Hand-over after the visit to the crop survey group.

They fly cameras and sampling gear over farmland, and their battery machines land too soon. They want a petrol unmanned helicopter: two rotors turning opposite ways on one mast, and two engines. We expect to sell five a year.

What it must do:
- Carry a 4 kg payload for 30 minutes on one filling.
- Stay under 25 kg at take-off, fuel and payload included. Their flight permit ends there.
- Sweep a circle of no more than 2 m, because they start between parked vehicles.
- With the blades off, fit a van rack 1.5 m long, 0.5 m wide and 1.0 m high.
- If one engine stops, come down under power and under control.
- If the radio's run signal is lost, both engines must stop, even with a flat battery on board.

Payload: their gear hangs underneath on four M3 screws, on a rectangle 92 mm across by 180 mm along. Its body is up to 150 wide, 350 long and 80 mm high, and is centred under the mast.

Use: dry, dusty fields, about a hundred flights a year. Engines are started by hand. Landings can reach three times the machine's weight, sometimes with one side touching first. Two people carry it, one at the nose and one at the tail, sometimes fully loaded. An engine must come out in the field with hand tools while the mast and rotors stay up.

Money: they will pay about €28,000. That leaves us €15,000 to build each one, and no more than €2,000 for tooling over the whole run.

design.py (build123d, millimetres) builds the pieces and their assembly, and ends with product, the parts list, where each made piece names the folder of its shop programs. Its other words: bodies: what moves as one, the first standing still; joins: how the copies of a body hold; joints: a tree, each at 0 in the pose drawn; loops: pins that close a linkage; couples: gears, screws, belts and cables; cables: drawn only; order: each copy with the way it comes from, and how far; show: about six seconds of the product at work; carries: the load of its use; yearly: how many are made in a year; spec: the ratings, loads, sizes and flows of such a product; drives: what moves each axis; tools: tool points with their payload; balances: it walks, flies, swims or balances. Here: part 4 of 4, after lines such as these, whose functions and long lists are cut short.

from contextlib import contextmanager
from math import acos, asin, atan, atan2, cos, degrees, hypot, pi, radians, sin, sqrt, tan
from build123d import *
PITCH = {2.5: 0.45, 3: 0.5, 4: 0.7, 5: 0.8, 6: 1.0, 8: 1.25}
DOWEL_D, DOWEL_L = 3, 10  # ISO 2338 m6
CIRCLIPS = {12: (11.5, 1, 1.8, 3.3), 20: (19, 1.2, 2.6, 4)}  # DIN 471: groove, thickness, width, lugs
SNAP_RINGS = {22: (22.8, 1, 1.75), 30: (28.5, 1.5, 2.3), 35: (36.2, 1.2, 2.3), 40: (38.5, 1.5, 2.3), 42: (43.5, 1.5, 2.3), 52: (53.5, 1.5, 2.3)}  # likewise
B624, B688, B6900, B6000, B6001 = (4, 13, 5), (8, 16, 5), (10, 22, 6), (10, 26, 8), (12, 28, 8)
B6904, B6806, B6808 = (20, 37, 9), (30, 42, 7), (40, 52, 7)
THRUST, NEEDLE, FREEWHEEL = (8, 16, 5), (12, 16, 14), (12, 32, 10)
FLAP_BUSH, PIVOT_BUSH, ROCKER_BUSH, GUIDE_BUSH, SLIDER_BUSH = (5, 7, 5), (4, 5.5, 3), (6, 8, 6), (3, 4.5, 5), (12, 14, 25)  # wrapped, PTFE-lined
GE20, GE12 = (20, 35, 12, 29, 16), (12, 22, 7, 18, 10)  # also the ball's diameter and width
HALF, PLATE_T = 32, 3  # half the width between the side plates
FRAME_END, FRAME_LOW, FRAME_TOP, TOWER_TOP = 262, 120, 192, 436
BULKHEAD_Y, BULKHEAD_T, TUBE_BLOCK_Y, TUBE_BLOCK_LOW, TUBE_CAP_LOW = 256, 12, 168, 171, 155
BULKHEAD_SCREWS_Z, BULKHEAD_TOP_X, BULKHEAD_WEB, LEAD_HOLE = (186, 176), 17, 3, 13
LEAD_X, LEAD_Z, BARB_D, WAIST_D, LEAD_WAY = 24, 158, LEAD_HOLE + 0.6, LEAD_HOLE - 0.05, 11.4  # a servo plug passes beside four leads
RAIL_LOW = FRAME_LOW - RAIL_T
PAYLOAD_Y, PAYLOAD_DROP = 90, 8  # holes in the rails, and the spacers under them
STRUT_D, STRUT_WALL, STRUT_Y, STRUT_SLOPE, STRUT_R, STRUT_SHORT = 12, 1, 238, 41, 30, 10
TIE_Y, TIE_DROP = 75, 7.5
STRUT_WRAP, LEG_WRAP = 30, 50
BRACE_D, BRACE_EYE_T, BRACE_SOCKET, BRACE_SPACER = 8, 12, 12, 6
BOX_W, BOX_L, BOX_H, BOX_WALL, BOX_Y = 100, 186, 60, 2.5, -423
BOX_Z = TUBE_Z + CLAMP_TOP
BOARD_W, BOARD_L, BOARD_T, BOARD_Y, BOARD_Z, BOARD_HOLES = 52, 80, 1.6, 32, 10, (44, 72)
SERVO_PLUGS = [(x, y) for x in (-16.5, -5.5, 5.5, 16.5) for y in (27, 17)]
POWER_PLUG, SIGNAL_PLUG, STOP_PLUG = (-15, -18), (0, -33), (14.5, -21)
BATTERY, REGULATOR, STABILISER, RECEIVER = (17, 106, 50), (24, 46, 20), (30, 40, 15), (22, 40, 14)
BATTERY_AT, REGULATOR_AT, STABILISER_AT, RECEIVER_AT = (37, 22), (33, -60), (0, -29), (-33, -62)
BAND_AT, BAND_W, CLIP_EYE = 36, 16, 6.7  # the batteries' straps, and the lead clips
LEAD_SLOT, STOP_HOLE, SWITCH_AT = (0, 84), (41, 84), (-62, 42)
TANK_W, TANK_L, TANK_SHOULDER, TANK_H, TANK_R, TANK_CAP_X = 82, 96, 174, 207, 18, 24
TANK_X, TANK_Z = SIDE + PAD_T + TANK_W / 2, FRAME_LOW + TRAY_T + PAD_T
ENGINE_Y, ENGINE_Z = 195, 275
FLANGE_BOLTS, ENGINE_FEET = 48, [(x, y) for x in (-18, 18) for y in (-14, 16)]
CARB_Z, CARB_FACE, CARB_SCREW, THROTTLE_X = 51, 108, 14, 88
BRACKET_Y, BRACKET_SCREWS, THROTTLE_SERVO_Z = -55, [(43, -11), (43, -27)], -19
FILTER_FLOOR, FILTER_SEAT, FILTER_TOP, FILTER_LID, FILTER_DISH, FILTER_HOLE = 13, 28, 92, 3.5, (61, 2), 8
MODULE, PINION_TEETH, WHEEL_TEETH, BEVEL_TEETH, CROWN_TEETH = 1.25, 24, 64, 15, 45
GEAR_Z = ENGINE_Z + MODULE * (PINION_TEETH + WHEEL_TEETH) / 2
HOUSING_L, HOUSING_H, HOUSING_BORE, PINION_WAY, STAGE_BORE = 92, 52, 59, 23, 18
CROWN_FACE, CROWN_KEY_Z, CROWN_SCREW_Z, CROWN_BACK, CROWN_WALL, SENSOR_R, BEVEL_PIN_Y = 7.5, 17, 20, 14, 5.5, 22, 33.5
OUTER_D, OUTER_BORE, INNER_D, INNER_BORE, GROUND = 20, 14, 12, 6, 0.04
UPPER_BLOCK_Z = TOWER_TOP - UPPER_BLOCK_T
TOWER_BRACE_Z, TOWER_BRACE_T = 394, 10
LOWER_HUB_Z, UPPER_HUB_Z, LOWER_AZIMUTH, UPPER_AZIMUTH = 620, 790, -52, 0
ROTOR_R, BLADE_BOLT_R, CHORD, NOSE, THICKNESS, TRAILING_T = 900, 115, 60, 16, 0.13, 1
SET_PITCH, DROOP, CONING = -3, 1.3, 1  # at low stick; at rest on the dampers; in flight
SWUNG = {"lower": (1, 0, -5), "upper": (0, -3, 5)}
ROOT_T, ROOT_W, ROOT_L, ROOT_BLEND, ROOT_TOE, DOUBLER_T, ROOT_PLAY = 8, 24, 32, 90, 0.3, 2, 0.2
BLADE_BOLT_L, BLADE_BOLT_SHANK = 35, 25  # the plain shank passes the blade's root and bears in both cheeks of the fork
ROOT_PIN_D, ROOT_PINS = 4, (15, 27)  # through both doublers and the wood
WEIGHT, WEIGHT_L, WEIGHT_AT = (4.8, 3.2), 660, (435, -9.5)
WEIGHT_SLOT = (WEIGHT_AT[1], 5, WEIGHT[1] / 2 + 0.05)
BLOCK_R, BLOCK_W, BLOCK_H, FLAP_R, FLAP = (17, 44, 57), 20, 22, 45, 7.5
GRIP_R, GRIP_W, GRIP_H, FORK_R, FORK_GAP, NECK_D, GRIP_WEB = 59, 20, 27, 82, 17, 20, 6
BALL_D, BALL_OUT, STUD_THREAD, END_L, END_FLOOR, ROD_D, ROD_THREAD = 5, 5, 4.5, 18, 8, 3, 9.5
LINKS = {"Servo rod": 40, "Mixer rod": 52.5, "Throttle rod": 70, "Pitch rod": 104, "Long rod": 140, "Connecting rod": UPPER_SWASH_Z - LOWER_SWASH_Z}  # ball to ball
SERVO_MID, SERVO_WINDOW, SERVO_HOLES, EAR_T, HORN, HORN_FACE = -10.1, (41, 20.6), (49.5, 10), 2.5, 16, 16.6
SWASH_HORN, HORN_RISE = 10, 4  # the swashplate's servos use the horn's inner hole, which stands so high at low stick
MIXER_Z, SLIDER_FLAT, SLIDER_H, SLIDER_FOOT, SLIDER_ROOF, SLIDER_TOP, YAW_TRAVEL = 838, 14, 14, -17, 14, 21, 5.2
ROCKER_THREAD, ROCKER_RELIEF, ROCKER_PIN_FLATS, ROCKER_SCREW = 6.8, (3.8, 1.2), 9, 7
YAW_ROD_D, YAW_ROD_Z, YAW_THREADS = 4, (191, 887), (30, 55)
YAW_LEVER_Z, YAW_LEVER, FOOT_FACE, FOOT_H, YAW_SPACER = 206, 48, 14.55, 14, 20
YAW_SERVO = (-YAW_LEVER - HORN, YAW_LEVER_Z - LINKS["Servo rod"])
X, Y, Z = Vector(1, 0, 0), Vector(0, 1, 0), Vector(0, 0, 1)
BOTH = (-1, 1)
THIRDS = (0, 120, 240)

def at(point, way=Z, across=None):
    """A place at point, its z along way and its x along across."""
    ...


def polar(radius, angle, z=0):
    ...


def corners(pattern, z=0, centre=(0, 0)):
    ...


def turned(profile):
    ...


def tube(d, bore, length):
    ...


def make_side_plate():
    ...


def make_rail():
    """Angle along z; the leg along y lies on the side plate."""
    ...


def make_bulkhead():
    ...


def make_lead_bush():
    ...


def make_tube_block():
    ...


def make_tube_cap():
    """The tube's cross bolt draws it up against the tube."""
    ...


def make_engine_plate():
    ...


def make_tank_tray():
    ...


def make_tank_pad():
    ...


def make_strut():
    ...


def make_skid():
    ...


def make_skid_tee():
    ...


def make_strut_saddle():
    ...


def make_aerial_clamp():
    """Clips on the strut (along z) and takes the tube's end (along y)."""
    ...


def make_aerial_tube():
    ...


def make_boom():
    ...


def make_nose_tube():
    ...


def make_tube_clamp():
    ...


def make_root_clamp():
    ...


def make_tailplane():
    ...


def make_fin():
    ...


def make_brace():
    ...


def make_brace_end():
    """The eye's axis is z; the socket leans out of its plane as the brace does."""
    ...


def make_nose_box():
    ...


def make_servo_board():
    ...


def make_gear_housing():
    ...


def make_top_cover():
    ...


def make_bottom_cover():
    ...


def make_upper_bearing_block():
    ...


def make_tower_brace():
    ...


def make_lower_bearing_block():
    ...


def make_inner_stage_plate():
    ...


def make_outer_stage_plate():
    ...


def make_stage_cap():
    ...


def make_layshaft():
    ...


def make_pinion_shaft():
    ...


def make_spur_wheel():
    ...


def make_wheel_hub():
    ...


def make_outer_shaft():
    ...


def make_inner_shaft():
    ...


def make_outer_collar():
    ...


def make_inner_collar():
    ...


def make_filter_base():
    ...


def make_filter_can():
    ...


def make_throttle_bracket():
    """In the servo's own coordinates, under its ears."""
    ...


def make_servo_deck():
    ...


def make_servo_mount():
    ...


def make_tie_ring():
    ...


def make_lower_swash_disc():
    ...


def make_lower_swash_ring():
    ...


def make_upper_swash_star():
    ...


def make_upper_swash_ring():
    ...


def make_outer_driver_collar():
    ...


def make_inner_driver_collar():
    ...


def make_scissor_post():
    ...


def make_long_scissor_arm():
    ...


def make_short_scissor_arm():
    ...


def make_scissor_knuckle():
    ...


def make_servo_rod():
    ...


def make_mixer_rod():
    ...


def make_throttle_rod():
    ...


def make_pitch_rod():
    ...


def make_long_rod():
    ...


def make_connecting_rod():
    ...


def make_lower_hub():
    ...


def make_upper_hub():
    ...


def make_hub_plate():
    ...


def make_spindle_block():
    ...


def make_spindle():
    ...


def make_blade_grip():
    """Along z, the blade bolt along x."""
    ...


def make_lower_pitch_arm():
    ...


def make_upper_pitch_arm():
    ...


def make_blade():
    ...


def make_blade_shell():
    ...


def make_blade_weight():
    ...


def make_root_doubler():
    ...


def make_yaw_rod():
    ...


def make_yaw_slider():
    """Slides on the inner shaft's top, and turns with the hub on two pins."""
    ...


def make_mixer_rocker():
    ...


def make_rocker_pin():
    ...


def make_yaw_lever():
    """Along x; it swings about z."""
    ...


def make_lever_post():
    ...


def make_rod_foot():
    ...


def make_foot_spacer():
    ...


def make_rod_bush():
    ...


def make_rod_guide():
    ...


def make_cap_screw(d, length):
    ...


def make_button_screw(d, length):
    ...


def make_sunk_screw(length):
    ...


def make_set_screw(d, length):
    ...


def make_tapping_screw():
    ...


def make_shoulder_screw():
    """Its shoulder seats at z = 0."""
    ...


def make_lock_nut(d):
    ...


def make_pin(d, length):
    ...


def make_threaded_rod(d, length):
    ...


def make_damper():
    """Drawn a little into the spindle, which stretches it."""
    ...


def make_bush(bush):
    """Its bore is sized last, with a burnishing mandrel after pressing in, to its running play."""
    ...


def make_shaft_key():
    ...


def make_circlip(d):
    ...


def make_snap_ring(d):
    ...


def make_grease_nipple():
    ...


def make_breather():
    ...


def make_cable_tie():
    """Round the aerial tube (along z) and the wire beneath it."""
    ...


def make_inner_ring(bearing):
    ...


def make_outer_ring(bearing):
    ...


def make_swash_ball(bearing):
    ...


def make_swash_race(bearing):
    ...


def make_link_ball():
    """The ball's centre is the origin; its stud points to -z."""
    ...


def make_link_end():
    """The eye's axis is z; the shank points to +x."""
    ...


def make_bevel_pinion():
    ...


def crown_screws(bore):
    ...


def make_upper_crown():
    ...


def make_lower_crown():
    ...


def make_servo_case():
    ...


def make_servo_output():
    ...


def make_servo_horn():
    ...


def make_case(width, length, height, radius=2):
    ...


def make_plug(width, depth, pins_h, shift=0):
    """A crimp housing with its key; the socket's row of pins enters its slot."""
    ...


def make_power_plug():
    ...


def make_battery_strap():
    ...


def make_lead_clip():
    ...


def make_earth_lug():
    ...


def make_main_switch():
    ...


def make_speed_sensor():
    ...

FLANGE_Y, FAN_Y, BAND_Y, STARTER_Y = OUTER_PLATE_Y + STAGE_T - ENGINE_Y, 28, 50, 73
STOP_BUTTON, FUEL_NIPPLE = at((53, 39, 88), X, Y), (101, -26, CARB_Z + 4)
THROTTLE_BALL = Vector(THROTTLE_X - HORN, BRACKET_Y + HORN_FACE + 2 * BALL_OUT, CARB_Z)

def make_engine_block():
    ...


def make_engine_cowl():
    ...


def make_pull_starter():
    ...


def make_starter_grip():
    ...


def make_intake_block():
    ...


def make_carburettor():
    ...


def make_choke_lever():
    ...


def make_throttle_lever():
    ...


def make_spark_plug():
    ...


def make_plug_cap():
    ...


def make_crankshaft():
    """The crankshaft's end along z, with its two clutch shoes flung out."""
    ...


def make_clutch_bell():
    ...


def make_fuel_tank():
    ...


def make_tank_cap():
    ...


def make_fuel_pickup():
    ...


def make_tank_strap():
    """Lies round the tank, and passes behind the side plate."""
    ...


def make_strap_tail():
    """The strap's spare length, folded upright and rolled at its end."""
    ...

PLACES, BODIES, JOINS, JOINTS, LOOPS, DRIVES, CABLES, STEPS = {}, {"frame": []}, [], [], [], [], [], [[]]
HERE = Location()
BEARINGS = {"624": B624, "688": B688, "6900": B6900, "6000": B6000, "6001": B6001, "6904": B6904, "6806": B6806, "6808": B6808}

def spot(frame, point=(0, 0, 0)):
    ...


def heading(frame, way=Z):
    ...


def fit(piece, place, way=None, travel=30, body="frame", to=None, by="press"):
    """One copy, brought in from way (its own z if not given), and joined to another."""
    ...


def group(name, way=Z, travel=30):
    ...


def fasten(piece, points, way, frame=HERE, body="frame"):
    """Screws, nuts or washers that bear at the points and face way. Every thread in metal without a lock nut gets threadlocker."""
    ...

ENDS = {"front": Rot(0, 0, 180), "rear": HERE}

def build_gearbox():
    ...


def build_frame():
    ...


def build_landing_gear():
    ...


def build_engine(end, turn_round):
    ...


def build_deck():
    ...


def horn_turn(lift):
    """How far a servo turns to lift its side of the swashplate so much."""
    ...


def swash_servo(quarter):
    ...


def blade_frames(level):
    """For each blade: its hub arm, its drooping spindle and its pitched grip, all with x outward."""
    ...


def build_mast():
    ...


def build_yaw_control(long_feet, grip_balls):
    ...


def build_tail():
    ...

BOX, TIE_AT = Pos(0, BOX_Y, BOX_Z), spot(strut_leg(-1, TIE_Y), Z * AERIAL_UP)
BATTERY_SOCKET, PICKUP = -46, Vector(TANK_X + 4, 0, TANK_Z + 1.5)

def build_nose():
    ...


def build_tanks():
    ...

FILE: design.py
def build_blades():
    for level in ("lower", "upper"):
        for k, (_, _, grip) in enumerate(blade_frames(level), 1):
            up = Z if level == "lower" else -Z
            body, root = f"{level} blade {k}", grip * Pos(BLADE_BOLT_R, 0, 0) * Rot(0, 0, up.Z * SWUNG[level][k - 1])
            with group(body, heading(root, X)):  # a set is matched within 1 g, and in its point of balance, by trimming the brass before closing
                blade = fit("Blade", root, body=body)
                fit("Blade weight", root * Pos(*WEIGHT_AT, -WEIGHT_SLOT[2]), body=body, to=blade, by="glue")
                shell = fit("Blade shell", root, body=body, to=blade, by="glue")
                for s, half in zip(BOTH, (blade, shell)):
                    fit("Root doubler", root * at(s * Z * ROOT_T / 2, s * Z, X), body=body, to=half, by="glue")
                for x in ROOT_PINS:
                    fit("Root pin", root * Pos(x, 0, -ROOT_T / 2 - DOUBLER_T), travel=14, body=body, to=blade, by="glue")
            fasten("Cap screw M5x35", [up * GRIP_H / 2], up, root, body)
            fasten("Lock nut M5", [-up * GRIP_H / 2], -up, root, body)


# ---------------------------------------------------------------- leads and hoses

ORANGE, RED, BLACK, GREY, AMBER = "#d8622a plastic", "#c8261c plastic", "black rubber", "#a9a6a0 plastic", "#a98a22 plastic"
LEAD_D, STOP_D, POWER_D, HOSE_D, PLUG_H = 2.2, 2.4, 3.2, 5, 9


def cable(d, finish, first, points, last, frame=HERE):
    """Leaves its first point toward first, and arrives at its last one toward last."""
    points = [Vector(p) for p in points]
    runs = [b - a for a, b in zip(points, points[1:])]
    ways = [first, *[a.normalized() + b.normalized() for a, b in zip(runs, runs[1:])], last]
    CABLES.append({"d": d, "finish": finish, "through": [["frame", spot(frame, p), heading(frame, Vector(way).normalized())] for p, way in zip(points, ways)]})


def plug(place, pin=0):
    return spot(BOX, (place[0] + pin, BOARD_Y + place[1], BOARD_Z + BOARD_T + PLUG_H))


def into_box(side, lane, socket):
    """Up through the slot in the box's floor, over, and down to a socket of the board."""
    x, y, top = side * (15.5 + 2.6 * lane), BOX_Y + LEAD_SLOT[1], socket.Z + (BOX_Y + LEAD_SLOT[1] - socket.Y) * 0.6 + lane
    return [(x, y + 5, BOX_Z - 17), (x, y, BOX_Z - 3), (x, y, BOX_Z + 18), (x, y - 1, top - 12), ((x + socket.X) / 2, (y + socket.Y) / 2, top), socket + Z * 6, socket]


def into_stop_hole(pin):
    """Up through the stop leads' own hole, and over the port battery to their socket."""
    (x, y, _), socket = spot(BOX, (STOP_HOLE[0] + 2.6 * pin, STOP_HOLE[1])), plug(STOP_PLUG, 7.92 * pin)
    return [(x, y + 16, BOX_Z - 24), (x, y, BOX_Z - 3), (x, y, BOX_Z + 48), (x, y - 22, BOX_Z + 58), (socket.X + 4, socket.Y + 10, BOX_Z + 54), socket + Z * 16, socket]


def along_frame(side, lane, socket):
    """Forward between the side plates, through the front bulkhead and into the box."""
    shift = polar(2.1, 72 * lane + 144)
    run = [(HALF - CLIP_EYE, y, -16) for y in (-100, -140)] + [(LEAD_X, y, z) for y, z in ((-180, -15), (-230, -1), (-248, 0), (-264, 0), (-282, 0), (-312, 3))]
    return [(side * (x + shift.X), y, LEAD_Z + z + shift.Y) for x, y, z in run] + into_box(side, lane, socket)


def wire_servos():
    outlet = (-SERVO_MID, 0, -22.7)
    for quarter, side, end, lane, socket in ((0, -1, 1, 1, 1), (1, -1, -1, 4, 2), (2, 1, -1, 4, 4), (3, 1, 1, 2, 5)):
        place, x = swash_servo(quarter), side * 27
        points = [spot(place, p) for p in (outlet, (19, -1, -16), (24, -13, -2), (27, -31, 14))]
        points += [(side * (22 if quarter % 2 else 39), end * (38 if quarter % 2 else 35), 414), (x, end * 44, 386)]
        points += [(x, end * 57, z) for z in (345, 290, 240)]
        points += [(x, 57, 185), (x, 46, 152), (x, 10, 140), (x, -50, 140)] if end > 0 else [(x, -68, 218), (x, -80, 195), (x, -84, 160)]
        cable(LEAD_D, ORANGE, heading(place, X), points + along_frame(side, lane, plug(SERVO_PLUGS[socket])), -Z)
    start = Vector(YAW_SPACER - HALF + outlet[2], YAW_SERVO[0], YAW_SERVO[1] + SERVO_MID)
    points = [start, start + Vector(-5, -2, -9), (-41, -90, 141), (-41, -130, 148), (-33, -152, 149), (-25, -186, 148)]
    cable(LEAD_D, ORANGE, (-0.3, 0, -1), points + along_frame(-1, 0, plug(SERVO_PLUGS[3]))[3:], -Z)
    start = Vector(THROTTLE_X + outlet[0], ENGINE_Y + BRACKET_Y + outlet[2], ENGINE_Z + THROTTLE_SERVO_Z)
    points = [spot(ENDS["front"], start), (-107, -120, 246), (-88, -140, 218), (-50, -178, 178), (-42, -255, 146), (-36, -300, 150)]
    cable(LEAD_D, ORANGE, -X, points + into_box(-1, 2, plug(SERVO_PLUGS[0])), -Z)
    points = [start, (107, 120, 246), (88, 146, 212), (52, 158, 168), (33, 150, 155), (24, 130, 143), (22, 90, 140), (22, 0, 140), (23, -60, 140)]
    cable(LEAD_D, ORANGE, X, points + along_frame(1, 1, plug(SERVO_PLUGS[6])), -Z)
    start = Vector(0, -SENSOR_R, GEAR_Z - HOUSING_H / 2 - B6001[2] - 7)
    points = [start, (1, -29, 278), (10, -45, 258), (23, -56, 222), (23, -64, 190), (23, -76, 156)]
    cable(LEAD_D, RED, -Z, points + along_frame(1, 0, plug(SERVO_PLUGS[7])), -Z)


def wire_engines():
    for end, turn_round in ENDS.items():
        engine = turn_round * Pos(0, ENGINE_Y, ENGINE_Z)
        cable(HOSE_D, BLACK, (0, 1, -0.35), [(0, 26.4, 155.7), (-5, 53, 137), (-12, 63, 105.5)], -Z, engine)  # ignition lead
        cable(3, "white plastic", Y, [(-28, STARTER_Y + 16, 68), (-27, STARTER_Y + 34, 50), (-22, STARTER_Y + 43, 4)], -Z, engine)  # starter cord
        nipple, carburettor = Vector(TANK_X + TANK_CAP_X, 0, TANK_Z + TANK_SHOULDER + 16), Vector(FUEL_NIPPLE) + Vector(0, ENGINE_Y, ENGINE_Z)
        cable(HOSE_D, AMBER, Z, [nipple + Y * 4 - Z * 5, (102, 12, 352), (97, 42, 367), (94, 92, 348), (98, 135, 332), carburettor + Y * 5], Y, turn_round)
        cable(HOSE_D, AMBER, Z, [nipple - Y * 4 - Z * 5, (104, -3, 360), (101, 3, 410)], (0, 0.2, 1), turn_round)  # vent
        cable(HOSE_D, AMBER, -Z, [nipple + Y * 4 - Z * 8, (97, 3, 225), PICKUP + Z * 19], -Z, turn_round)  # down to the pickup
        points = [spot(engine, p) for p in ((51, FAN_Y + 1, 81), (54, 23, 70), (58, 23, 20), (54, 22, -50))]
        if end == "front":  # the stop leads run outside the frame to port, away from the servos' leads
            points += [(-42, -232, 203), (-22, -244, 199), (10, -244, 199), (32, -252, 198), (40, -285, 182)] + into_stop_hole(-1)
        else:
            # in the rail's angle, above the payload and under the tank's rounded edge
            points += [(58, 205, 175), (48, 178, 148), (39, 110, 142), (41, 50, 128), (41, 0, 127), (41, -50, 128), (39, -110, 142), (46, -190, 146), (54, -270, 158)]
            points += into_stop_hole(1)
        cable(STOP_D, RED, heading(engine, -Y), points, -Z)
    earth = Vector(BULKHEAD_TOP_X, -BULKHEAD_Y - 8, FRAME_TOP + PLATE_T + 1.8)
    cable(1.6, BLACK, -Y, [earth, (19, -278, 195), (36, -300, 176)] + into_stop_hole(0), -Z)


def wire_nose():
    def top(place, size, x=0, y=0):
        return spot(BOX, (place[0] + x, place[1] + y, BOX_WALL + size[2]))

    def arch(d, finish, a, b, height):
        cable(d, finish, Z, [a, a + Z * 0.6 * (height - a.Z), Vector((a.X + b.X) / 2, (a.Y + b.Y) / 2, height), b + Z * 0.6 * (height - b.Z), b], -Z)

    switch = [spot(BOX, (BOX_W / 2 - 17.1, SWITCH_AT[0] + s * 2.5, SWITCH_AT[1])) for s in BOTH]
    for s, loop in ((-1, [(-30, -456, 270), (-5, -472, 268), (12, -480, 243)]), (1, [(40, -456, 285), (24, -468, 303), (6, -477, 282), (12, -479, 246)])):
        battery = (s * BATTERY_AT[0], BATTERY_AT[1])
        cable(POWER_D, RED, Z, [top(battery, BATTERY, 2.5, BATTERY_SOCKET), *loop, switch[1]], X)
        over = [(35, -445, 259), (32, -455, 269), (29, -466, 259)] if s > 0 else [(-38, -447, 261), (-7, -455, 270), (25, -464, 247)]
        cable(POWER_D, BLACK, Z, [top(battery, BATTERY, -2.5, BATTERY_SOCKET), *over, top(REGULATOR_AT, REGULATOR, 2 * s - 6, 19)], -Z)
    cable(POWER_D, RED, -X, [switch[0], (14, -487, 248), (8, -492, 276), (24, -500, 296), (38, -503, 272), (38, -502, 235), top(REGULATOR_AT, REGULATOR, 5, -19)], -Z)
    for s, finish in ((-1, RED), (1, BLACK)):
        arch(POWER_D, finish, top(REGULATOR_AT, REGULATOR, 2 * s - 7, 11), plug(POWER_PLUG, -3.6 * s) + Z * 2, 246)
    for k, finish in enumerate((ORANGE, ORANGE, RED)):
        arch(LEAD_D, finish, top(RECEIVER_AT, RECEIVER, 7, 4 * k - 16), top(STABILISER_AT, STABILISER, 6 - 4 * k, -16), 290 - 9 * k)
    arch(1.3, ORANGE, top(STABILISER_AT, STABILISER, 0, 14), plug(SIGNAL_PLUG), 224)
    receiver = top(RECEIVER_AT, RECEIVER, -4, 12)
    cable(4, GREY, Z, [receiver, (-39, -468, 248), (-44, -446, 264), (-51, -416, 252), (-54, -408, 232)], (0, 0.2, -1))  # second aerial
    run = [(-28, -464, 240), (-25, -430, 254), (-24, -360, 251), (-26, -340, 225), (-29, -339, 204), (-30, -339, 188), (-48, -322, 146), (-107, -276, 88), (-125, -238, 75),
           (-121, -200, 71), (-111, -120, 63), (-106, -20, 65), TIE_AT - Z * TIE_DROP, (-107, 150, 63), (-113, 215, 57)]
    cable(3, BLACK, Z, [top(RECEIVER_AT, RECEIVER, 4, 16), *run], Y)  # aerial


build_gearbox()
build_frame()
build_landing_gear()
for item in ENDS.items():
    build_engine(*item)
build_deck()
build_yaw_control(*build_mast())
build_tail()
build_nose()
build_tanks()
build_blades()
wire_servos()
wire_engines()
wire_nose()


def copies(name, piece):
    return [place * piece for place in PLACES[name]]


if __name__ == "__main__":
    assembly = Compound(children=[
        *copies("Gear housing", make_gear_housing()),  # Gear housing
        *copies("Layshaft", make_layshaft()),  # Layshaft
        *copies("Bevel pinion", make_bevel_pinion()),  # Bevel pinion
        *copies("Spring pin", make_pin(3, 12)),  # Spring pin
        *copies("Outer shaft", make_outer_shaft()),  # Outer shaft
        *copies("Needle bearing", tube(NEEDLE[1], NEEDLE[0] + 0.02, NEEDLE[2])),  # Needle bearing
        *copies("Upper crown", make_upper_crown()),  # Upper crown
        *copies("Inner shaft", make_inner_shaft()),  # Inner shaft
        *copies("Rod bush", make_rod_bush()),  # Rod bush
        *copies("Shaft key", make_shaft_key()),  # Shaft key
        *copies("Circlip 12", make_circlip(INNER_D)),  # Circlip 12
        *copies("Circlip 20", make_circlip(OUTER_D)),  # Circlip 20
        *copies("Lower crown", make_lower_crown()),  # Lower crown
        *copies("Magnet", turned([(0, 0), (4, 0), (4, 2), (0, 2)])),  # Magnet
        *copies("Top cover", make_top_cover()),  # Top cover
        *copies("Bottom cover", make_bottom_cover()),  # Bottom cover
        *copies("Grease nipple", make_grease_nipple()),  # Grease nipple
        *copies("Breather", make_breather()),  # Breather
        *copies("Speed sensor", make_speed_sensor()),  # Speed sensor
        *copies("Upper bearing block", make_upper_bearing_block()),  # Upper bearing block
        *copies("Tower brace", make_tower_brace()),  # Tower brace
        *copies("Outer collar", make_outer_collar()),  # Outer collar
        *copies("Lower bearing block", make_lower_bearing_block()),  # Lower bearing block
        *copies("Inner collar", make_inner_collar()),  # Inner collar
        *copies("Side plate", make_side_plate()),  # Side plate
        *copies("Dowel", make_pin(DOWEL_D, DOWEL_L)),  # Dowel
        *copies("Lead clip", make_lead_clip()),  # Lead clip
        *copies("Servo spacer", tube(6, 3, YAW_SPACER)),  # Servo spacer
        *copies("Servo case", make_servo_case()),  # Servo case
        *copies("Servo output", make_servo_output()),  # Servo output
        *copies("Servo horn", make_servo_horn()),  # Servo horn
        *copies("Link ball", make_link_ball()),  # Link ball
        *copies("Lever post", make_lever_post()),  # Lever post
        *copies("Yaw lever", make_yaw_lever()),  # Yaw lever
        *copies("Pivot bush", make_bush(PIVOT_BUSH)),  # Pivot bush
        *copies("Servo rod", make_servo_rod()),  # Servo rod
        *copies("Link end", make_link_end()),  # Link end
        *copies("Inner stage plate", make_inner_stage_plate()),  # Inner stage plate
        *copies("Tube block", make_tube_block()),  # Tube block
        *copies("Tube cap", make_tube_cap()),  # Tube cap
        *copies("Root clamp", make_root_clamp()),  # Root clamp
        *copies("Bulkhead", make_bulkhead()),  # Bulkhead
        *copies("Lead bush", make_lead_bush()),  # Lead bush
        *copies("Rail", make_rail()),  # Rail
        *copies("Nose tube", make_nose_tube()),  # Nose tube
        *copies("Engine plate", make_engine_plate()),  # Engine plate
        *copies("Earth lug", make_earth_lug()),  # Earth lug
        *copies("Boom", make_boom()),  # Boom
        *copies("Strut", make_strut()),  # Strut
        *copies("Strut wrap", tube(STRUT_D + 1, STRUT_D, STRUT_WRAP)),  # Strut wrap
        *copies("Aerial clamp", make_aerial_clamp()),  # Aerial clamp
        *copies("Leg wrap", tube(STRUT_D + 1, STRUT_D, LEG_WRAP)),  # Leg wrap
        *copies("Skid tee", make_skid_tee()),  # Skid tee
        *copies("Aerial tube", make_aerial_tube()),  # Aerial tube
        *copies("Skid", make_skid()),  # Skid
        *copies("Strut saddle", make_strut_saddle()),  # Strut saddle
        *copies("Wheel hub", make_wheel_hub()),  # Wheel hub
        *copies("Freewheel", tube(FREEWHEEL[1], FREEWHEEL[0], FREEWHEEL[2])),  # Freewheel
        *copies("Spur wheel", make_spur_wheel()),  # Spur wheel
        *copies("Outer stage plate", make_outer_stage_plate()),  # Outer stage plate
        *copies("Pinion shaft", make_pinion_shaft()),  # Pinion shaft
        *copies("Clutch bell", make_clutch_bell()),  # Clutch bell
        *copies("Engine block", make_engine_block()),  # Engine block
        *copies("Engine cowl", make_engine_cowl()),  # Engine cowl
        *copies("Pull starter", make_pull_starter()),  # Pull starter
        *copies("Intake block", make_intake_block()),  # Intake block
        *copies("Carburettor", make_carburettor()),  # Carburettor
        *copies("Choke lever", make_choke_lever()),  # Choke lever
        *copies("Spark plug", make_spark_plug()),  # Spark plug
        *copies("Plug cap", make_plug_cap()),  # Plug cap
        *copies("Starter grip", make_starter_grip()),  # Starter grip
        *copies("Stop button", make_case(18, 18, 6, 4)),  # Stop button
        *copies("Crankshaft", make_crankshaft()),  # Crankshaft
        *copies("Throttle lever", make_throttle_lever()),  # Throttle lever
        *copies("Throttle bracket", make_throttle_bracket()),  # Throttle bracket
        *copies("Throttle rod", make_throttle_rod()),  # Throttle rod
        *copies("Filter base", make_filter_base()),  # Filter base
        *copies("Filter stud", make_threaded_rod(4, 95)),  # Filter stud
        *copies("Filter foam", tube(64, 20, FILTER_TOP - FILTER_LID - FILTER_SEAT - 3)),  # Filter foam
        *copies("Filter can", make_filter_can()),  # Filter can
        *copies("Stage cap", make_stage_cap()),  # Stage cap
        *copies("Deck spacer", tube(8, 4.3, UPPER_BLOCK_Z - TOWER_BRACE_Z - TOWER_BRACE_T)),  # Deck spacer
        *copies("Servo deck", make_servo_deck()),  # Servo deck
        *copies("Scissor post", make_scissor_post()),  # Scissor post
        *copies("Scissor knuckle", make_scissor_knuckle()),  # Scissor knuckle
        *copies("Short scissor arm", make_short_scissor_arm()),  # Short scissor arm
        *copies("Servo mount", make_servo_mount()),  # Servo mount
        *copies("Tie ring", make_tie_ring()),  # Tie ring
        *copies("Lower swash disc", make_lower_swash_disc()),  # Lower swash disc
        *copies("Lower swash race", make_swash_race(GE20)),  # Lower swash race
        *copies("Lower swash ball", make_swash_ball(GE20)),  # Lower swash ball
        *copies("Lower swash ring", make_lower_swash_ring()),  # Lower swash ring
        *copies("Outer driver collar", make_outer_driver_collar()),  # Outer driver collar
        *copies("Lower hub", make_lower_hub()),  # Lower hub
        *copies("Spindle block", make_spindle_block()),  # Spindle block
        *copies("Damper", make_damper()),  # Damper
        *copies("Spindle", make_spindle()),  # Spindle
        *copies("Flap pin", make_pin(FLAP_BUSH[0], BLOCK_W)),  # Flap pin
        *copies("Flap bush", make_bush(FLAP_BUSH)),  # Flap bush
        *copies("Blade grip", make_blade_grip()),  # Blade grip
        *copies("Lower pitch arm", make_lower_pitch_arm()),  # Lower pitch arm
        *copies("Thrust race", tube(THRUST[1] - 0.1, THRUST[0] + 0.2, 1.45)),  # Thrust race
        *copies("Thrust cage", tube(THRUST[1] - 0.3, THRUST[0], THRUST[2] - 1.5)),  # Thrust cage
        *copies("Shim", tube(10.5, 8.05, 0.5)),  # Shim
        *copies("Spindle washer", tube(10, 5.3, 1)),  # Spindle washer
        *copies("Hub plate", make_hub_plate()),  # Hub plate
        *copies("Pitch rod", make_pitch_rod()),  # Pitch rod
        *copies("Long scissor arm", make_long_scissor_arm()),  # Long scissor arm
        *copies("Upper swash ring", make_upper_swash_ring()),  # Upper swash ring
        *copies("Upper swash race", make_swash_race(GE12)),  # Upper swash race
        *copies("Upper swash ball", make_swash_ball(GE12)),  # Upper swash ball
        *copies("Upper swash star", make_upper_swash_star()),  # Upper swash star
        *copies("Snap ring 22", make_snap_ring(22)),  # Snap ring 22
        *copies("Snap ring 30", make_snap_ring(30)),  # Snap ring 30
        *copies("Snap ring 35", make_snap_ring(35)),  # Snap ring 35
        *copies("Snap ring 40", make_snap_ring(40)),  # Snap ring 40
        *copies("Snap ring 42", make_snap_ring(42)),  # Snap ring 42
        *copies("Snap ring 52", make_snap_ring(52)),  # Snap ring 52
        *copies("Connecting rod", make_connecting_rod()),  # Connecting rod
        *copies("Inner driver collar", make_inner_driver_collar()),  # Inner driver collar
        *copies("Long rod", make_long_rod()),  # Long rod
        *copies("Upper hub", make_upper_hub()),  # Upper hub
        *copies("Upper pitch arm", make_upper_pitch_arm()),  # Upper pitch arm
        *copies("Guide pin", make_pin(3, 30)),  # Guide pin
        *copies("Yaw rod", make_yaw_rod()),  # Yaw rod
        *copies("Yaw slider", make_yaw_slider()),  # Yaw slider
        *copies("Slider bush", make_bush(SLIDER_BUSH)),  # Slider bush
        *copies("Guide bush", make_bush(GUIDE_BUSH)),  # Guide bush
        *copies("Rod guide", make_rod_guide()),  # Rod guide
        *copies("Mixer rocker", make_mixer_rocker()),  # Mixer rocker
        *copies("Rocker pin", make_rocker_pin()),  # Rocker pin
        *copies("Rocker bush", make_bush(ROCKER_BUSH)),  # Rocker bush
        *copies("Rocker washer", tube(9, 3.2, 0.8)),  # Rocker washer
        *copies("Mixer rod", make_mixer_rod()),  # Mixer rod
        *copies("Rod foot", make_rod_foot()),  # Rod foot
        *copies("Foot spacer", make_foot_spacer()),  # Foot spacer
        *copies("Tube clamp", make_tube_clamp()),  # Tube clamp
        *copies("Brace spacer", tube(6, 3.2, BRACE_SPACER)),  # Brace spacer
        *copies("Payload spacer", tube(6, 3.2, PAYLOAD_DROP)),  # Payload spacer
        *copies("Brace", make_brace()),  # Brace
        *copies("Brace end", make_brace_end()),  # Brace end
        *copies("Tailplane", make_tailplane()),  # Tailplane
        *copies("Fin", make_fin()),  # Fin
        *copies("Nose box", make_nose_box()),  # Nose box
        *copies("Servo board", make_servo_board()),  # Servo board
        *copies("Battery", make_case(*BATTERY)),  # Battery
        *copies("Battery strap", make_battery_strap()),  # Battery strap
        *copies("Battery plug", make_case(11, 6, 9, 1)),  # Battery plug
        *copies("Regulator", make_case(*REGULATOR)),  # Regulator
        *copies("Stabiliser", make_case(*STABILISER)),  # Stabiliser
        *copies("Receiver", make_case(*RECEIVER)),  # Receiver
        *copies("Servo plug", make_plug(6.1, 4.3, 6)),  # Servo plug
        *copies("Signal plug", make_plug(26.4, 4.3, 6)),  # Signal plug
        *copies("Stop plug", make_plug(18.2, 5.2, 9.5, 1.4)),  # Stop plug
        *copies("Power plug", make_power_plug()),  # Power plug
        *copies("Main switch", make_main_switch()),  # Main switch
        *copies("Cable tie", make_cable_tie()),  # Cable tie
        *copies("Tank tray", make_tank_tray()),  # Tank tray
        *copies("Tank pad", make_tank_pad()),  # Tank pad
        *copies("Fuel tank", make_fuel_tank()),  # Fuel tank
        *copies("Fuel pickup", make_fuel_pickup()),  # Fuel pickup
        *copies("Tank cap", make_tank_cap()),  # Tank cap
        *copies("Tank strap", make_tank_strap()),  # Tank strap
        *copies("Strap tail", make_strap_tail()),  # Strap tail
        *copies("Blade", make_blade()),  # Blade
        *copies("Blade shell", make_blade_shell()),  # Blade shell
        *copies("Blade weight", make_blade_weight()),  # Blade weight

        *copies("Root doubler", make_root_doubler()),  # Root doubler
        *copies("Root pin", make_pin(ROOT_PIN_D, ROOT_T + 2 * DOUBLER_T)),  # Root pin
        *copies("Bearing 6000 inner ring", make_inner_ring(B6000)),  # Bearing 6000 inner ring
        *copies("Bearing 6000 outer ring", make_outer_ring(B6000)),  # Bearing 6000 outer ring
        *copies("Bearing 6001 inner ring", make_inner_ring(B6001)),  # Bearing 6001 inner ring
        *copies("Bearing 6001 outer ring", make_outer_ring(B6001)),  # Bearing 6001 outer ring
        *copies("Bearing 624 inner ring", make_inner_ring(B624)),  # Bearing 624 inner ring
        *copies("Bearing 624 outer ring", make_outer_ring(B624)),  # Bearing 624 outer ring
        *copies("Bearing 6806 inner ring", make_inner_ring(B6806)),  # Bearing 6806 inner ring
        *copies("Bearing 6806 outer ring", make_outer_ring(B6806)),  # Bearing 6806 outer ring
        *copies("Bearing 6808 inner ring", make_inner_ring(B6808)),  # Bearing 6808 inner ring
        *copies("Bearing 6808 outer ring", make_outer_ring(B6808)),  # Bearing 6808 outer ring
        *copies("Bearing 688 inner ring", make_inner_ring(B688)),  # Bearing 688 inner ring
        *copies("Bearing 688 outer ring", make_outer_ring(B688)),  # Bearing 688 outer ring
        *copies("Bearing 6900 inner ring", make_inner_ring(B6900)),  # Bearing 6900 inner ring
        *copies("Bearing 6900 outer ring", make_outer_ring(B6900)),  # Bearing 6900 outer ring
        *copies("Bearing 6904 inner ring", make_inner_ring(B6904)),  # Bearing 6904 inner ring
        *copies("Bearing 6904 outer ring", make_outer_ring(B6904)),  # Bearing 6904 outer ring
        *copies("Board screw", make_tapping_screw()),  # Board screw
        *copies("Button screw M3x10", make_button_screw(3, 10)),  # Button screw M3x10
        *copies("Button screw M3x12", make_button_screw(3, 12)),  # Button screw M3x12
        *copies("Button screw M3x6", make_button_screw(3, 6)),  # Button screw M3x6
        *copies("Button screw M3x8", make_button_screw(3, 8)),  # Button screw M3x8
        *copies("Button screw M4x10", make_button_screw(4, 10)),  # Button screw M4x10
        *copies("Cap screw M3x10", make_cap_screw(3, 10)),  # Cap screw M3x10
        *copies("Cap screw M3x12", make_cap_screw(3, 12)),  # Cap screw M3x12
        *copies("Cap screw M3x20", make_cap_screw(3, 20)),  # Cap screw M3x20
        *copies("Cap screw M3x25", make_cap_screw(3, 25)),  # Cap screw M3x25
        *copies("Cap screw M3x30", make_cap_screw(3, 30)),  # Cap screw M3x30
        *copies("Cap screw M3x45", make_cap_screw(3, 45)),  # Cap screw M3x45
        *copies("Cap screw M3x8", make_cap_screw(3, 8)),  # Cap screw M3x8
        *copies("Cap screw M4x12", make_cap_screw(4, 12)),  # Cap screw M4x12
        *copies("Cap screw M4x20", make_cap_screw(4, 20)),  # Cap screw M4x20
        *copies("Cap screw M4x40", make_cap_screw(4, 40)),  # Cap screw M4x40
        *copies("Cap screw M4x45", make_cap_screw(4, 45)),  # Cap screw M4x45
        *copies("Cap screw M5x10", make_cap_screw(5, 10)),  # Cap screw M5x10
        *copies("Cap screw M5x16", make_cap_screw(5, 16)),  # Cap screw M5x16
        *copies("Cap screw M5x35", make_cap_screw(5, BLADE_BOLT_L)),  # Cap screw M5x35
        *copies("Countersunk screw M3x10", make_sunk_screw(10)),  # Countersunk screw M3x10
        *copies("Lock nut M3", make_lock_nut(3)),  # Lock nut M3
        *copies("Lock nut M4", make_lock_nut(4)),  # Lock nut M4
        *copies("Lock nut M5", make_lock_nut(5)),  # Lock nut M5
        *copies("Set screw M3x12", make_set_screw(3, 12)),  # Set screw M3x12
        *copies("Set screw M3x4", make_set_screw(3, 4)),  # Set screw M3x4
        *copies("Set screw M4x4", make_set_screw(4, 4)),  # Set screw M4x4
        *copies("Set screw M4x6", make_set_screw(4, 6)),  # Set screw M4x6
        *copies("Shoulder screw", make_shoulder_screw()),  # Shoulder screw
    ])

AL, HARD_AL, SHEET_AL = "aluminium 6061-T6", "aluminium 7075-T6", "aluminium 5052-H32"
MADE = {
    (AL, "aluminium"): [
        "Side plate", "Rail", "Bulkhead", "Tube block", "Engine plate", "Tank tray", "Skid tee", "Strut saddle", "Aerial tube", "Tube clamp", "Brace", "Gear housing",
        "Top cover", "Bottom cover", "Upper bearing block", "Lower bearing block", "Inner stage plate", "Outer stage plate", "Stage cap", "Foot spacer",
        "Outer collar", "Inner collar", "Filter base", "Throttle bracket", "Servo deck", "Servo mount", "Tie ring", "Lever post", "Rod foot", "Hub plate", "Skid",
        "Tower brace", "Tube cap", "Root clamp"],
    (HARD_AL, "aluminium"): [
        "Lower swash disc", "Lower swash ring", "Upper swash star", "Upper swash ring", "Outer driver collar", "Inner driver collar", "Scissor post", "Long scissor arm",
        "Short scissor arm", "Scissor knuckle", "Lower hub", "Upper hub", "Spindle block", "Lower pitch arm", "Upper pitch arm", "Yaw slider", "Mixer rocker", "Yaw lever",
        "Wheel hub"],
    ("brass C360", "brass"): ["Blade weight"],
    (SHEET_AL, "aluminium"): ["Tailplane", "Fin"],
    (AL, "#17171a anodised"): ["Boom", "Nose tube", "Root doubler"],
    (HARD_AL, "#17171a anodised"): ["Blade grip"],
    (AL, "#8c1414 anodised aluminium"): ["Filter can"],
    ("alloy steel 42CrMo4", "steel"): ["Outer shaft", "Layshaft", "Pinion shaft", "Spindle", "Rocker pin"],
    ("alloy steel 42CrMo4", "#c9cbcc paint"): ["Strut"],
    ("case-hardening steel 16MnCr5", "chrome"): ["Inner shaft"],
    ("stainless steel 304", "stainless steel"): ["Yaw rod", *LINKS],
    ("phenolic laminate", "#5a2620 plastic"): ["Spur wheel"],
    ("acetal (POM)", "white plastic"): ["Rod bush", "Rod guide"],
    ("acetal (POM)", "black plastic"): ["Lead bush"],
    ("ash", "#f4f1e4 paint"): ["Blade", "Blade shell"],
    ("PA12", "black plastic"): ["Nose box", "Brace end"],
    ("PA12", "#efe8c8 plastic"): ["Aerial clamp"],
    ("rubber NBR", "black rubber"): ["Tank pad"],
    ("FR4", "green plastic"): ["Servo board"],
}


def thread(d, start, end, male=False):
    return {"male": male, "d": d, "pitch": PITCH.get(d, 2), "from": Vector(start), "to": Vector(end)}


def crown_threads(bore):
    return [thread(4, polar(bore / 2 + CROWN_WALL, a, CROWN_SCREW_Z), polar(bore / 2, a, CROWN_SCREW_Z)) for a in crown_screws(bore)]


def bought(name, material, finish, grams, *threads, **more):
    return {"bought": name, "material": material, "finish": finish, "grams": grams, **({"threads": list(threads)} if threads else {}), **more}


ENGINE = "single-cylinder two-stroke petrol motor 26 cc, 1.8 kW, with magneto, carburettor, silencer, pull starter and 54 mm clutch"
SERVO = "helicopter servo 40 x 20, digital, metal gears, 6 V, 2 N m"
FOOT_Z = FRAME_TOP + PLATE_T - ENGINE_Z
PIECES = {name: {"folder": name.lower().replace(" ", "_"), "material": material, "finish": finish} for (material, finish), names in MADE.items() for name in names}
PIECES["Yaw rod"]["threads"] = [thread(4, Z * (YAW_ROD_Z[1] - YAW_ROD_Z[0]), Z * (YAW_ROD_Z[1] - YAW_ROD_Z[0] - YAW_THREADS[1]), True), thread(4, Z * 0, Z * YAW_THREADS[0], True)]
PIECES["Filter base"]["threads"] = [thread(4, Z * FILTER_FLOOR, Z * 0)]
PIECES["Yaw slider"]["threads"] = [thread(4, Z * SLIDER_TOP, Z * SLIDER_ROOF), *[thread(5, polar(SLIDER_FLAT, a), polar(SLIDER_BUSH[1] / 2, a)) for a in THIRDS]]
PIECES["Rocker pin"]["threads"] = [thread(5, Z * (SLIDER_FLAT - ROCKER_RELIEF[1]), Z * (SLIDER_FLAT - ROCKER_THREAD), True)]
PIECES |= {name: {"bought": f"{standard} {name.split()[-1]}", "finish": "stainless steel"} for name in PLACES
           for kind, standard in (("Cap screw", "ISO4762"), ("Button screw", "ISO7380"), ("Countersunk screw", "ISO10642"), ("Set screw", "ISO4026"), ("Lock nut", "ISO10511"))
           if name.startswith(kind)}
PIECES |= {f"Bearing {size} {ring} ring": {"bought": f"BEARING {size}"} for size in ("624", "688", "6900") for ring in ("inner", "outer")}
PIECES |= {f"Bearing {size} {ring} ring": bought("sealed ball bearing {}-2RS, {} x {} x {}".format(size, *BEARINGS[size]), "bearing steel", "steel", grams * share)
           for size, grams in (("6000", 19), ("6001", 21), ("6904", 36), ("6806", 25), ("6808", 33)) for ring, share in (("inner", 0.4), ("outer", 0.6))}
PIECES |= {name: bought("wrapped composite bush {} x {} x {}".format(*size), "mild steel strip with bronze and PTFE", "steel", grams) for name, size, grams in (
    ("Flap bush", FLAP_BUSH, 0.7), ("Pivot bush", PIVOT_BUSH, 0.3), ("Rocker bush", ROCKER_BUSH, 1), ("Guide bush", GUIDE_BUSH, 0.3), ("Slider bush", SLIDER_BUSH, 7.6))}
PIECES |= {f"Circlip {d}": bought(f"shaft circlip DIN 471 {d} x {CIRCLIPS[d][1]}", "spring steel", "blackened steel", grams, flexible=True) for d, grams in ((12, 0.5), (20, 1.3))}
PIECES |= {f"Snap ring {d}": bought(f"flat-wire snap ring (circlip without lugs) for a {d} mm {'bore' if SNAP_RINGS[d][0] > d else 'shaft'}", "spring steel", "blackened steel", grams, flexible=True)
           for d, grams in ((22, 0.8), (30, 2.4), (35, 2.2), (40, 3.3), (42, 3.3), (52, 4.2))}
PIECES |= {
    "Board screw": {"bought": "TAPPING 2.9x9.5"},
    "Guide pin": {"bought": "ISO2338 3x30"},
    "Filter stud": {"bought": "ROD M4x95"},
    "Spindle washer": {"bought": "ISO7089 M5"},
    "Magnet": {"bought": "MAGNET 4x2"},
    "Dowel": {"bought": "ISO2338 3x10"},
    "Root pin": {"bought": "ISO2338 4x12"},
    "Cap screw M5x35": bought(f"shanked socket cap screw M5 x {BLADE_BOLT_L}, 10.9, plain for {BLADE_BOLT_SHANK}", "steel", "zinc steel", 6.3,
                              thread(5, Z * -BLADE_BOLT_SHANK, Z * -BLADE_BOLT_L, True)),
    "Damper": bought("rotor head damper sleeve 10 x 17 x 7, 90 Shore A", "rubber NBR", "black rubber", 1.3),
    "Flap pin": bought("hardened dowel pin 5 m6 x 20, steel, ISO 8734", "hardened steel, 60 HRC", "steel", 3.1),
    "Shaft key": bought("parallel key DIN 6885-3 A 5 x 3 x 16", "steel C45", "steel", 1.7),
    "Rocker washer": bought("large washer ISO7093 M3, 9 x 0.8", "steel", "zinc steel", 0.35),
    "Grease nipple": bought("grease nipple M6, DIN 71412 C, 90 degrees", "zinc steel", "zinc steel", 8.3, thread(6, Z * -5.5, Z * 0, True)),
    "Breather": bought("sintered breather plug M5", "brass", "brass", 2, thread(5, Z * 0, Z * -4, True)),
    "Cable tie": bought("cable tie 2.5 x 100, nylon", "pa6", "white plastic", 0.3, flexible=True),
    "Spring pin": bought("spring pin ISO 8752 3 x 12", "spring steel", "blackened steel", 0.4),
    "Shim": bought("shim ring 8 x 10.5 x 0.5, steel", "steel", "steel", 0.2),
    "Shoulder screw": bought("shoulder screw 4 x 4, M3, 12.9", "steel", "steel", 1.5, thread(3, Z * 0, Z * -4.5, True)),
    "Servo spacer": bought("round aluminium pillar 6 x 20, tapped M3 right through", "aluminium", "aluminium", 1.2, thread(3, Z * 0, Z * YAW_SPACER)),
    "Deck spacer": bought("aluminium round spacer M4 x 20, plain, outside 8", "aluminium", "aluminium", 1.9),
    "Needle bearing": bought("sealed and greased drawn cup needle bearing HK1214-2RS, 12 x 16 x 14", "bearing steel", "steel", 7),
    "Freewheel": bought("sprag freewheel with ball bearing CSK12, 12 x 32 x 10, 9.3 N m", "bearing steel", "steel", 40),
    "Thrust race": bought("thrust ball bearing F8-16M, 8 x 16 x 5", "bearing steel", "steel", 1.4),
    "Thrust cage": bought("thrust ball bearing F8-16M, 8 x 16 x 5", "bearing steel", "steel", 2.6),
    "Lower swash ball": bought("spherical plain bearing GE20C, 20 x 35 x 16", "bearing steel", "chrome", 32),
    "Lower swash race": bought("spherical plain bearing GE20C, 20 x 35 x 16", "bearing steel", "steel", 33),
    "Upper swash ball": bought("spherical plain bearing GE12C, 12 x 22 x 10", "bearing steel", "chrome", 8),
    "Upper swash race": bought("spherical plain bearing GE12C, 12 x 22 x 10", "bearing steel", "steel", 8),
    "Link ball": bought("ball stud 5 mm, M3, for ball links", "stainless steel", "stainless steel", 1, thread(3, Z * -BALL_OUT, Z * (-BALL_OUT - STUD_THREAD), True)),
    "Link end": bought("snap-on ball link socket, 5 mm ball, M3", "acetal (POM)", "black plastic", 0.5, thread(3, X * END_L, X * END_FLOOR), flexible=True),  # its 1.5 mm eye springs over the ball
    "Bevel pinion": bought("bevel gear, module 1.25, 15 teeth, 3 to 1, hardened, bore 8", "steel", "blackened steel", 17),
    "Upper crown": bought("bevel gear, module 1.25, 45 teeth, 3 to 1, hardened, bore 20 with keyway", "steel", "blackened steel", 125, *crown_threads(OUTER_D)),
    "Lower crown": bought("bevel gear, module 1.25, 45 teeth, 3 to 1, hardened, bore 12 with keyway", "steel", "blackened steel", 122, *crown_threads(INNER_D)),
    "Clutch bell": bought("clutch bell 54 mm, M8", "steel", "blackened steel", 90, thread(8, Z * 0, Z * 11)),
    "Servo case": bought(SERVO, "pa6, glass-filled", "black plastic", 58.8),
    "Servo output": bought(SERVO, "brass", "brass", 1.2, thread(3, Z * 15.4, Z * 9)),
    "Servo horn": bought("aluminium servo arm, 25-tooth spline, M3 at 10 and 16", "aluminium", "#b01818 anodised aluminium", 2,
                         *[thread(3, (x, 0, HORN_FACE), (x, 0, HORN_FACE - 4)) for x in (SWASH_HORN, HORN)]),
    "Engine block": bought(ENGINE, "aluminium", "aluminium", 1120,
                           *[thread(5, (p.X, FLANGE_Y, p.Y), (p.X, FLANGE_Y + 12, p.Y)) for p in corners((FLANGE_BOLTS, FLANGE_BOLTS))],
                           *[thread(5, (x, y, FOOT_Z), (x, y, FOOT_Z + 12)) for x, y in ENGINE_FEET],
                           *[thread(3, (x, BRACKET_Y, z), (x, BRACKET_Y + 9, z)) for x, z in BRACKET_SCREWS]),
    "Crankshaft": bought(ENGINE, "steel", "steel", 430),
    "Engine cowl": bought(ENGINE, "pa6, glass-filled", "black plastic", 150),
    "Pull starter": bought(ENGINE, "pa6, glass-filled", "black plastic", 130),
    "Starter grip": bought(ENGINE, "pa6", "#b9b49c plastic", 8),
    "Intake block": bought(ENGINE, "bakelite", "#a07a2c plastic", 25),
    "Carburettor": bought(ENGINE, "aluminium", "aluminium", 110, *[thread(4, (CARB_FACE, s * CARB_SCREW, CARB_Z), (CARB_FACE - 10, s * CARB_SCREW, CARB_Z)) for s in BOTH]),
    "Throttle lever": bought(ENGINE, "steel", "zinc steel", 10, thread(3, THROTTLE_BALL, THROTTLE_BALL + Y * 4)),
    "Choke lever": bought(ENGINE, "pa6", "#efe8c8 plastic", 1),
    "Spark plug": bought(ENGINE, "ceramic", "white plastic", 15),
    "Plug cap": bought(ENGINE, "bakelite", "black plastic", 12),
    "Stop button": bought(ENGINE, "pa6", "#e0452a plastic", 4),
    "Filter foam": bought("oiled foam air filter element 64 x 78", "foam", "#2a1414 plastic", 8),
    "Fuel tank": bought("fuel tank 1.3 l, HDPE", "HDPE", "#e6dfc4 plastic", 105, thread(18, (TANK_CAP_X, 0, TANK_SHOULDER + 8), (TANK_CAP_X, 0, TANK_SHOULDER + 1), True)),
    "Tank cap": bought("tank cap M18 with felt pickup and vent nipple", "HDPE", "white plastic", 14, thread(18, Z * -7, Z * 0)),
    "Tank strap": bought("hook-and-loop band 21 mm", "nylon fabric", "#f4501e plastic", 8, flexible=True),
    "Strap tail": bought("hook-and-loop band 22 mm, folded", "nylon fabric", "#b4231e plastic", 4),
    "Brace spacer": bought("aluminium round spacer M3 x 6, plain, outside 6", "aluminium", "aluminium", 0.3),
    "Payload spacer": bought("aluminium round spacer M3 x 8, plain, outside 6", "aluminium", "aluminium", 0.4),
    "Strut wrap": bought("heat-shrink sleeve 12 mm, 30 long", "polyolefin", "white plastic", 0.7),
    "Leg wrap": bought("heat-shrink sleeve 12 mm, 50 long", "polyolefin", "white plastic", 1),
    "Battery": bought("lithium polymer pack 7.4 V 2.5 Ah with protection and thermistor", "lithium polymer", "#d8302c plastic", 150),
    "Regulator": bought("switching regulator 7.4 V to 6 V, 20 A continuous, fused", "aluminium", "#c02820 paint", 55),
    "Stabiliser": bought("three-axis flight stabiliser with governor, 6 V 1 W", "ABS", "dark grey plastic", 25),
    "Receiver": bought("radio receiver, 8 channels, 6 V 0.3 W", "ABS", "black plastic", 18),
    "Speed sensor": bought("Hall speed sensor M6, 4.5 to 24 V", "brass", "brass", 6, thread(6, Z * 0, Z * -19.5, True)),
    "Servo plug": bought("keyed crimp plug, 3-way, 2.54 mm, 4 A", "pa6", "white plastic", 0.5),
    "Signal plug": bought("keyed crimp plug, 11-way, 2.54 mm, 4 A", "pa6", "white plastic", 1.8),
    "Stop plug": bought("latching crimp plug, 5-way, 3.96 mm, 250 V, every other way empty", "pa6", "#c8261c plastic", 2),
    "Power plug": bought("keyed power plug XT60, 30 A continuous", "pa6", "#e0b020 plastic", 3.5),
    "Battery plug": bought("keyed battery plug, 2-way, 30 A", "pa6", "#c8261c plastic", 2),
    "Battery strap": bought("hook-and-loop band 16 mm", "nylon fabric", "black plastic", 2, flexible=True),
    "Lead clip": bought("self-adhesive cable clip 8 mm", "pa6", "black plastic", 0.5),
    "Earth lug": bought("crimped eye M3 for 1 mm2 wire", "copper", "zinc steel", 0.5),
    "Fuel pickup": bought("weighted fuel pickup with sintered filter, 13 x 24", "brass", "brass", 10),
    "Main switch": bought("snap-in rocker switch for a 19 x 13 cut-out, 20 A at 12 V", "pa6", "black plastic", 5),
}

FLIGHT = [(30, -2.2, 0, 0, 0), (37.5, -7, 0, 0, 0), (37.5, -7, -2.15, 0, 0), (30, -4.4, 0, -2.15, 38.5), (25, -4.4, 2.15, 0, -38.5), (-37.5, 0, 0, 0, 0)]


def sticks(throttle, collective, pitch, roll, yaw):
    """Above idle the blades rise from their droop and cone."""
    flaps = {f"{level} flap {k}": (DROOP + CONING) * (throttle > 0) for level in SWUNG for k in (1, 2, 3)}
    return {**flaps, "front throttle servo": throttle, "rear throttle servo": throttle, "yaw servo": yaw,
            "nose servo": horn_turn(collective + pitch), "starboard servo": horn_turn(collective + roll), "port servo": horn_turn(collective - roll)}


product = {
    "name": "Twin-engine coaxial unmanned helicopter",
    "yearly": 5,
    "pieces": PIECES,
    "bodies": BODIES,
    "joins": JOINS,
    "joints": JOINTS,
    "loops": LOOPS,
    "couples": [
        {"follows": "front layshaft", "drive": "lower rotor", "ratio": CROWN_TEETH / BEVEL_TEETH, "between": ["Bevel pinion-1", "Upper crown-1"]},
        {"follows": "upper rotor", "drive": "front layshaft", "ratio": BEVEL_TEETH / CROWN_TEETH, "between": ["Lower crown-1", "Bevel pinion-1"]},
        {"follows": "rear layshaft", "drive": "upper rotor", "ratio": CROWN_TEETH / BEVEL_TEETH, "between": ["Bevel pinion-2", "Lower crown-1"]},
        *[{"follows": f"{end} pinion", "drive": f"{end} layshaft", "ratio": -WHEEL_TEETH / PINION_TEETH, "between": [f"Pinion shaft-{k}", f"Spur wheel-{k}"]} for k, end in enumerate(ENDS, 1)],
        *[{"follows": f"{end} crank", "drive": f"{end} pinion", "ratio": 1, "friction": True, "between": [f"Crankshaft-{k}", f"Clutch bell-{k}"]} for k, end in enumerate(ENDS, 1)],
    ],
    "drives": [{"joint": rotor, "by": [f"Engine block-{k}", f"Crankshaft-{k}"], "rated": 11, "peak": 12, "speed": 7860} for k, rotor in enumerate(("lower rotor", "upper rotor"), 1)] + DRIVES,
    "balances": True,
    "tools": [{"on": "Rail-1", "at": [0, 0, RAIL_LOW - PAYLOAD_DROP], "payload_kg": 4}],
    "carries": [{"on": ["Rail-1", "Rail-2"], "newtons": 40}],  # the payload hangs from the rails
    # 7.4 V, 20 A: two protected packs side by side, red leads through the main switch, black leads straight to the regulator.
    # 6 V, 20 A: regulator to J1 (XT60) of the servo board, and from J10 to the stabiliser and the receiver (0.3 A). All power leads are 2.5 mm2.
    # Seven servos, 2.6 A each when stalled (18.2 A together), each with its own driver and position sensor, on three-core leads:
    #   front throttle J2, starboard J3, nose J4, yaw J5, port J6, tail J7, rear throttle J8. The rotor's Hall sensor is on J9.
    # Each magneto feeds its own plug. Its red button earths it, and so does the board's relay (J11, screened leads, up to 400 V)
    #   unless the board's decoder sees the radio's run pulses.
    "cables": CABLES,
    "order": STEPS[0],
    "show": [{"move": {"lower rotor": 240 * k, **sticks(*row)}, "seconds": 1, "steady": True} for k, row in enumerate(FLIGHT, 1)],
    "spec": {"grams": 13500,
             "loads": [{"on": "Blade-4", "newtons": 2200, "way": polar(1, UPPER_AZIMUTH)}, {"joint": "lower rotor", "newton_metres": 11}],  # at 1310 rpm
             "size": [None, None, 890], "volts": 7.4, "hot": {f"{piece}-{k}": heat for piece, heat in (("Engine block", 150), ("Carburettor", 40)) for k in (1, 2)}},
}
